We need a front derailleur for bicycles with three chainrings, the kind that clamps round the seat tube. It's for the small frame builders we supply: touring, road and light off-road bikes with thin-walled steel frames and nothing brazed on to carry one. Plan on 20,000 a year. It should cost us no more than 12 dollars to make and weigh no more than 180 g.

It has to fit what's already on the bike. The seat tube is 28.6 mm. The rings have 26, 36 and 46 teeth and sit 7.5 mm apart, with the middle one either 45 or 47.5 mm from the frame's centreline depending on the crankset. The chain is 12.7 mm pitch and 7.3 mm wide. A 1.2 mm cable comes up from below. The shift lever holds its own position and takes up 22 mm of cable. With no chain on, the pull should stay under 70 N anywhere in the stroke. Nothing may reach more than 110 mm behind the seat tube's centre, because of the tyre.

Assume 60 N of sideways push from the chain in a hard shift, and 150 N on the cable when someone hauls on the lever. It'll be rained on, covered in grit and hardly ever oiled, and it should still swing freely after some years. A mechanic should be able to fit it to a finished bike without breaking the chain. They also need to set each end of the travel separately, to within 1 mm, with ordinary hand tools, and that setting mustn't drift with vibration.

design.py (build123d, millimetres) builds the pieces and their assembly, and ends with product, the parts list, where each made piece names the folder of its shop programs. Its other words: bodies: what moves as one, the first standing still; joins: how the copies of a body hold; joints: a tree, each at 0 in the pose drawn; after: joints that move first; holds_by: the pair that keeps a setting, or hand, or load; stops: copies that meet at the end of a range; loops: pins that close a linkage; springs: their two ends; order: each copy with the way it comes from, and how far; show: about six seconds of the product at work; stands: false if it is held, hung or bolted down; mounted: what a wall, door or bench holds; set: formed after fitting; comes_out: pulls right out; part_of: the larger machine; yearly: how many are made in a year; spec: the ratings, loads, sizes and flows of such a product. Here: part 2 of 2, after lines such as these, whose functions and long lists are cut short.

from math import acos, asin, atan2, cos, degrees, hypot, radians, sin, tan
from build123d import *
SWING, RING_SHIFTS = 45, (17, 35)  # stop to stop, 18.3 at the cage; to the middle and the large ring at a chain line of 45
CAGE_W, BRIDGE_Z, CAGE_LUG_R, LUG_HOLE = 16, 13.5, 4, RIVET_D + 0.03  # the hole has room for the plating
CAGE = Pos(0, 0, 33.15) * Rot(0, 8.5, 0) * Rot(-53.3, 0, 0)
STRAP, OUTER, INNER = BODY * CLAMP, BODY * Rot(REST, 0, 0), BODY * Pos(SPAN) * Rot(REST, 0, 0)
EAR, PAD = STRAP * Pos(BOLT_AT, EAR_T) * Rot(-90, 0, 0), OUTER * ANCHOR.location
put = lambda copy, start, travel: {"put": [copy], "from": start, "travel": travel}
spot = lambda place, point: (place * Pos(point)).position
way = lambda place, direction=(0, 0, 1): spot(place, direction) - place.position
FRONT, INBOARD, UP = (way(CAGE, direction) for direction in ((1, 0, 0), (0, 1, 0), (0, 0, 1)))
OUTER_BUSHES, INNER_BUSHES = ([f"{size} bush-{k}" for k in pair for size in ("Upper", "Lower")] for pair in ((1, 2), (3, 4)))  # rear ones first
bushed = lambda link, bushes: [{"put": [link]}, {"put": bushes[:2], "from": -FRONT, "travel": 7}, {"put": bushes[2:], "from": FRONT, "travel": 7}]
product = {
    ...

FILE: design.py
    "order": [
        {"put": ["Body-1"]}, put("Upper pin-1", -FRONT, 12), put("Inner pin-1", -FRONT, 12),
        put("Strap-1", way(STRAP, (0, 1, 0)), 15), put("Hinge pin-1", UP, 20),
        {"group": "linkage", "steps": [
            {"put": ["Outer plate-1"]}, put("Inner plate-1", INBOARD, 15), {"put": ["Lap rivet-1", "Lap rivet-2"], "path": [-5 * INBOARD, -45 * UP]},
            put("Tail screw-1", -INBOARD, 10), put("Tail nut-1", INBOARD, 8),
            {"group": "bushed link", "steps": bushed("Outer link-1", OUTER_BUSHES)}, put("@bushed link", UP, 12), put("Short rivet-1", -FRONT, 18),
            {"group": "sprung link", "steps": [*bushed("Inner link-1", INNER_BUSHES), put("Return spring-1", FRONT, 10), put("Spring sleeve-1", FRONT, 24)]},
            put("@sprung link", INBOARD, 15), put("Long rivet-1", FRONT, 35)]},
        # the cage holds the spring's preload, so the links slide on unloaded, the inner pin first; the low limit screw then lifts the link off the tab
        put("@linkage", -FRONT, 25), put("E-clip-1", -INBOARD, 10), put("E-clip-2", INBOARD, 8),
        {"put": ["Limit spring-1", "Limit spring-2"], "from": UP, "travel": 10}, {"put": ["Limit screw-1", "Limit screw-2"], "from": UP, "travel": 22},
        put("Cable washer-1", way(PAD), 8), put("Cable bolt-1", way(PAD), 12), put("Clamp washer-1", way(EAR), 10), put("Clamp bolt-1", way(EAR), 18),
    ],
    "show": [{"move": {"shift": shift}, "seconds": 1} for shift in (*RING_SHIFTS, RING_SHIFTS[0], 0, SWING, 0)],
    "stands": False,
    "mounted": ["Body-1"],
    "part_of": "bicycle",
    "spec": {"size": [125, None, None], "grams": 150,
             "loads": [{"on": "Inner plate-1", "newtons": 60, "way": INBOARD, "at": spot(CAGE, (5, CAGE_W - 2, -20))},  # the chain in a hard shift
                       {"on": "Outer link-1", "newtons": 150, "way": -UP, "at": PAD.position},  # the cable
                       {"joint": "clamp bolt", "newton_metres": 5}, {"joint": "cable bolt", "newton_metres": 5}]},
}
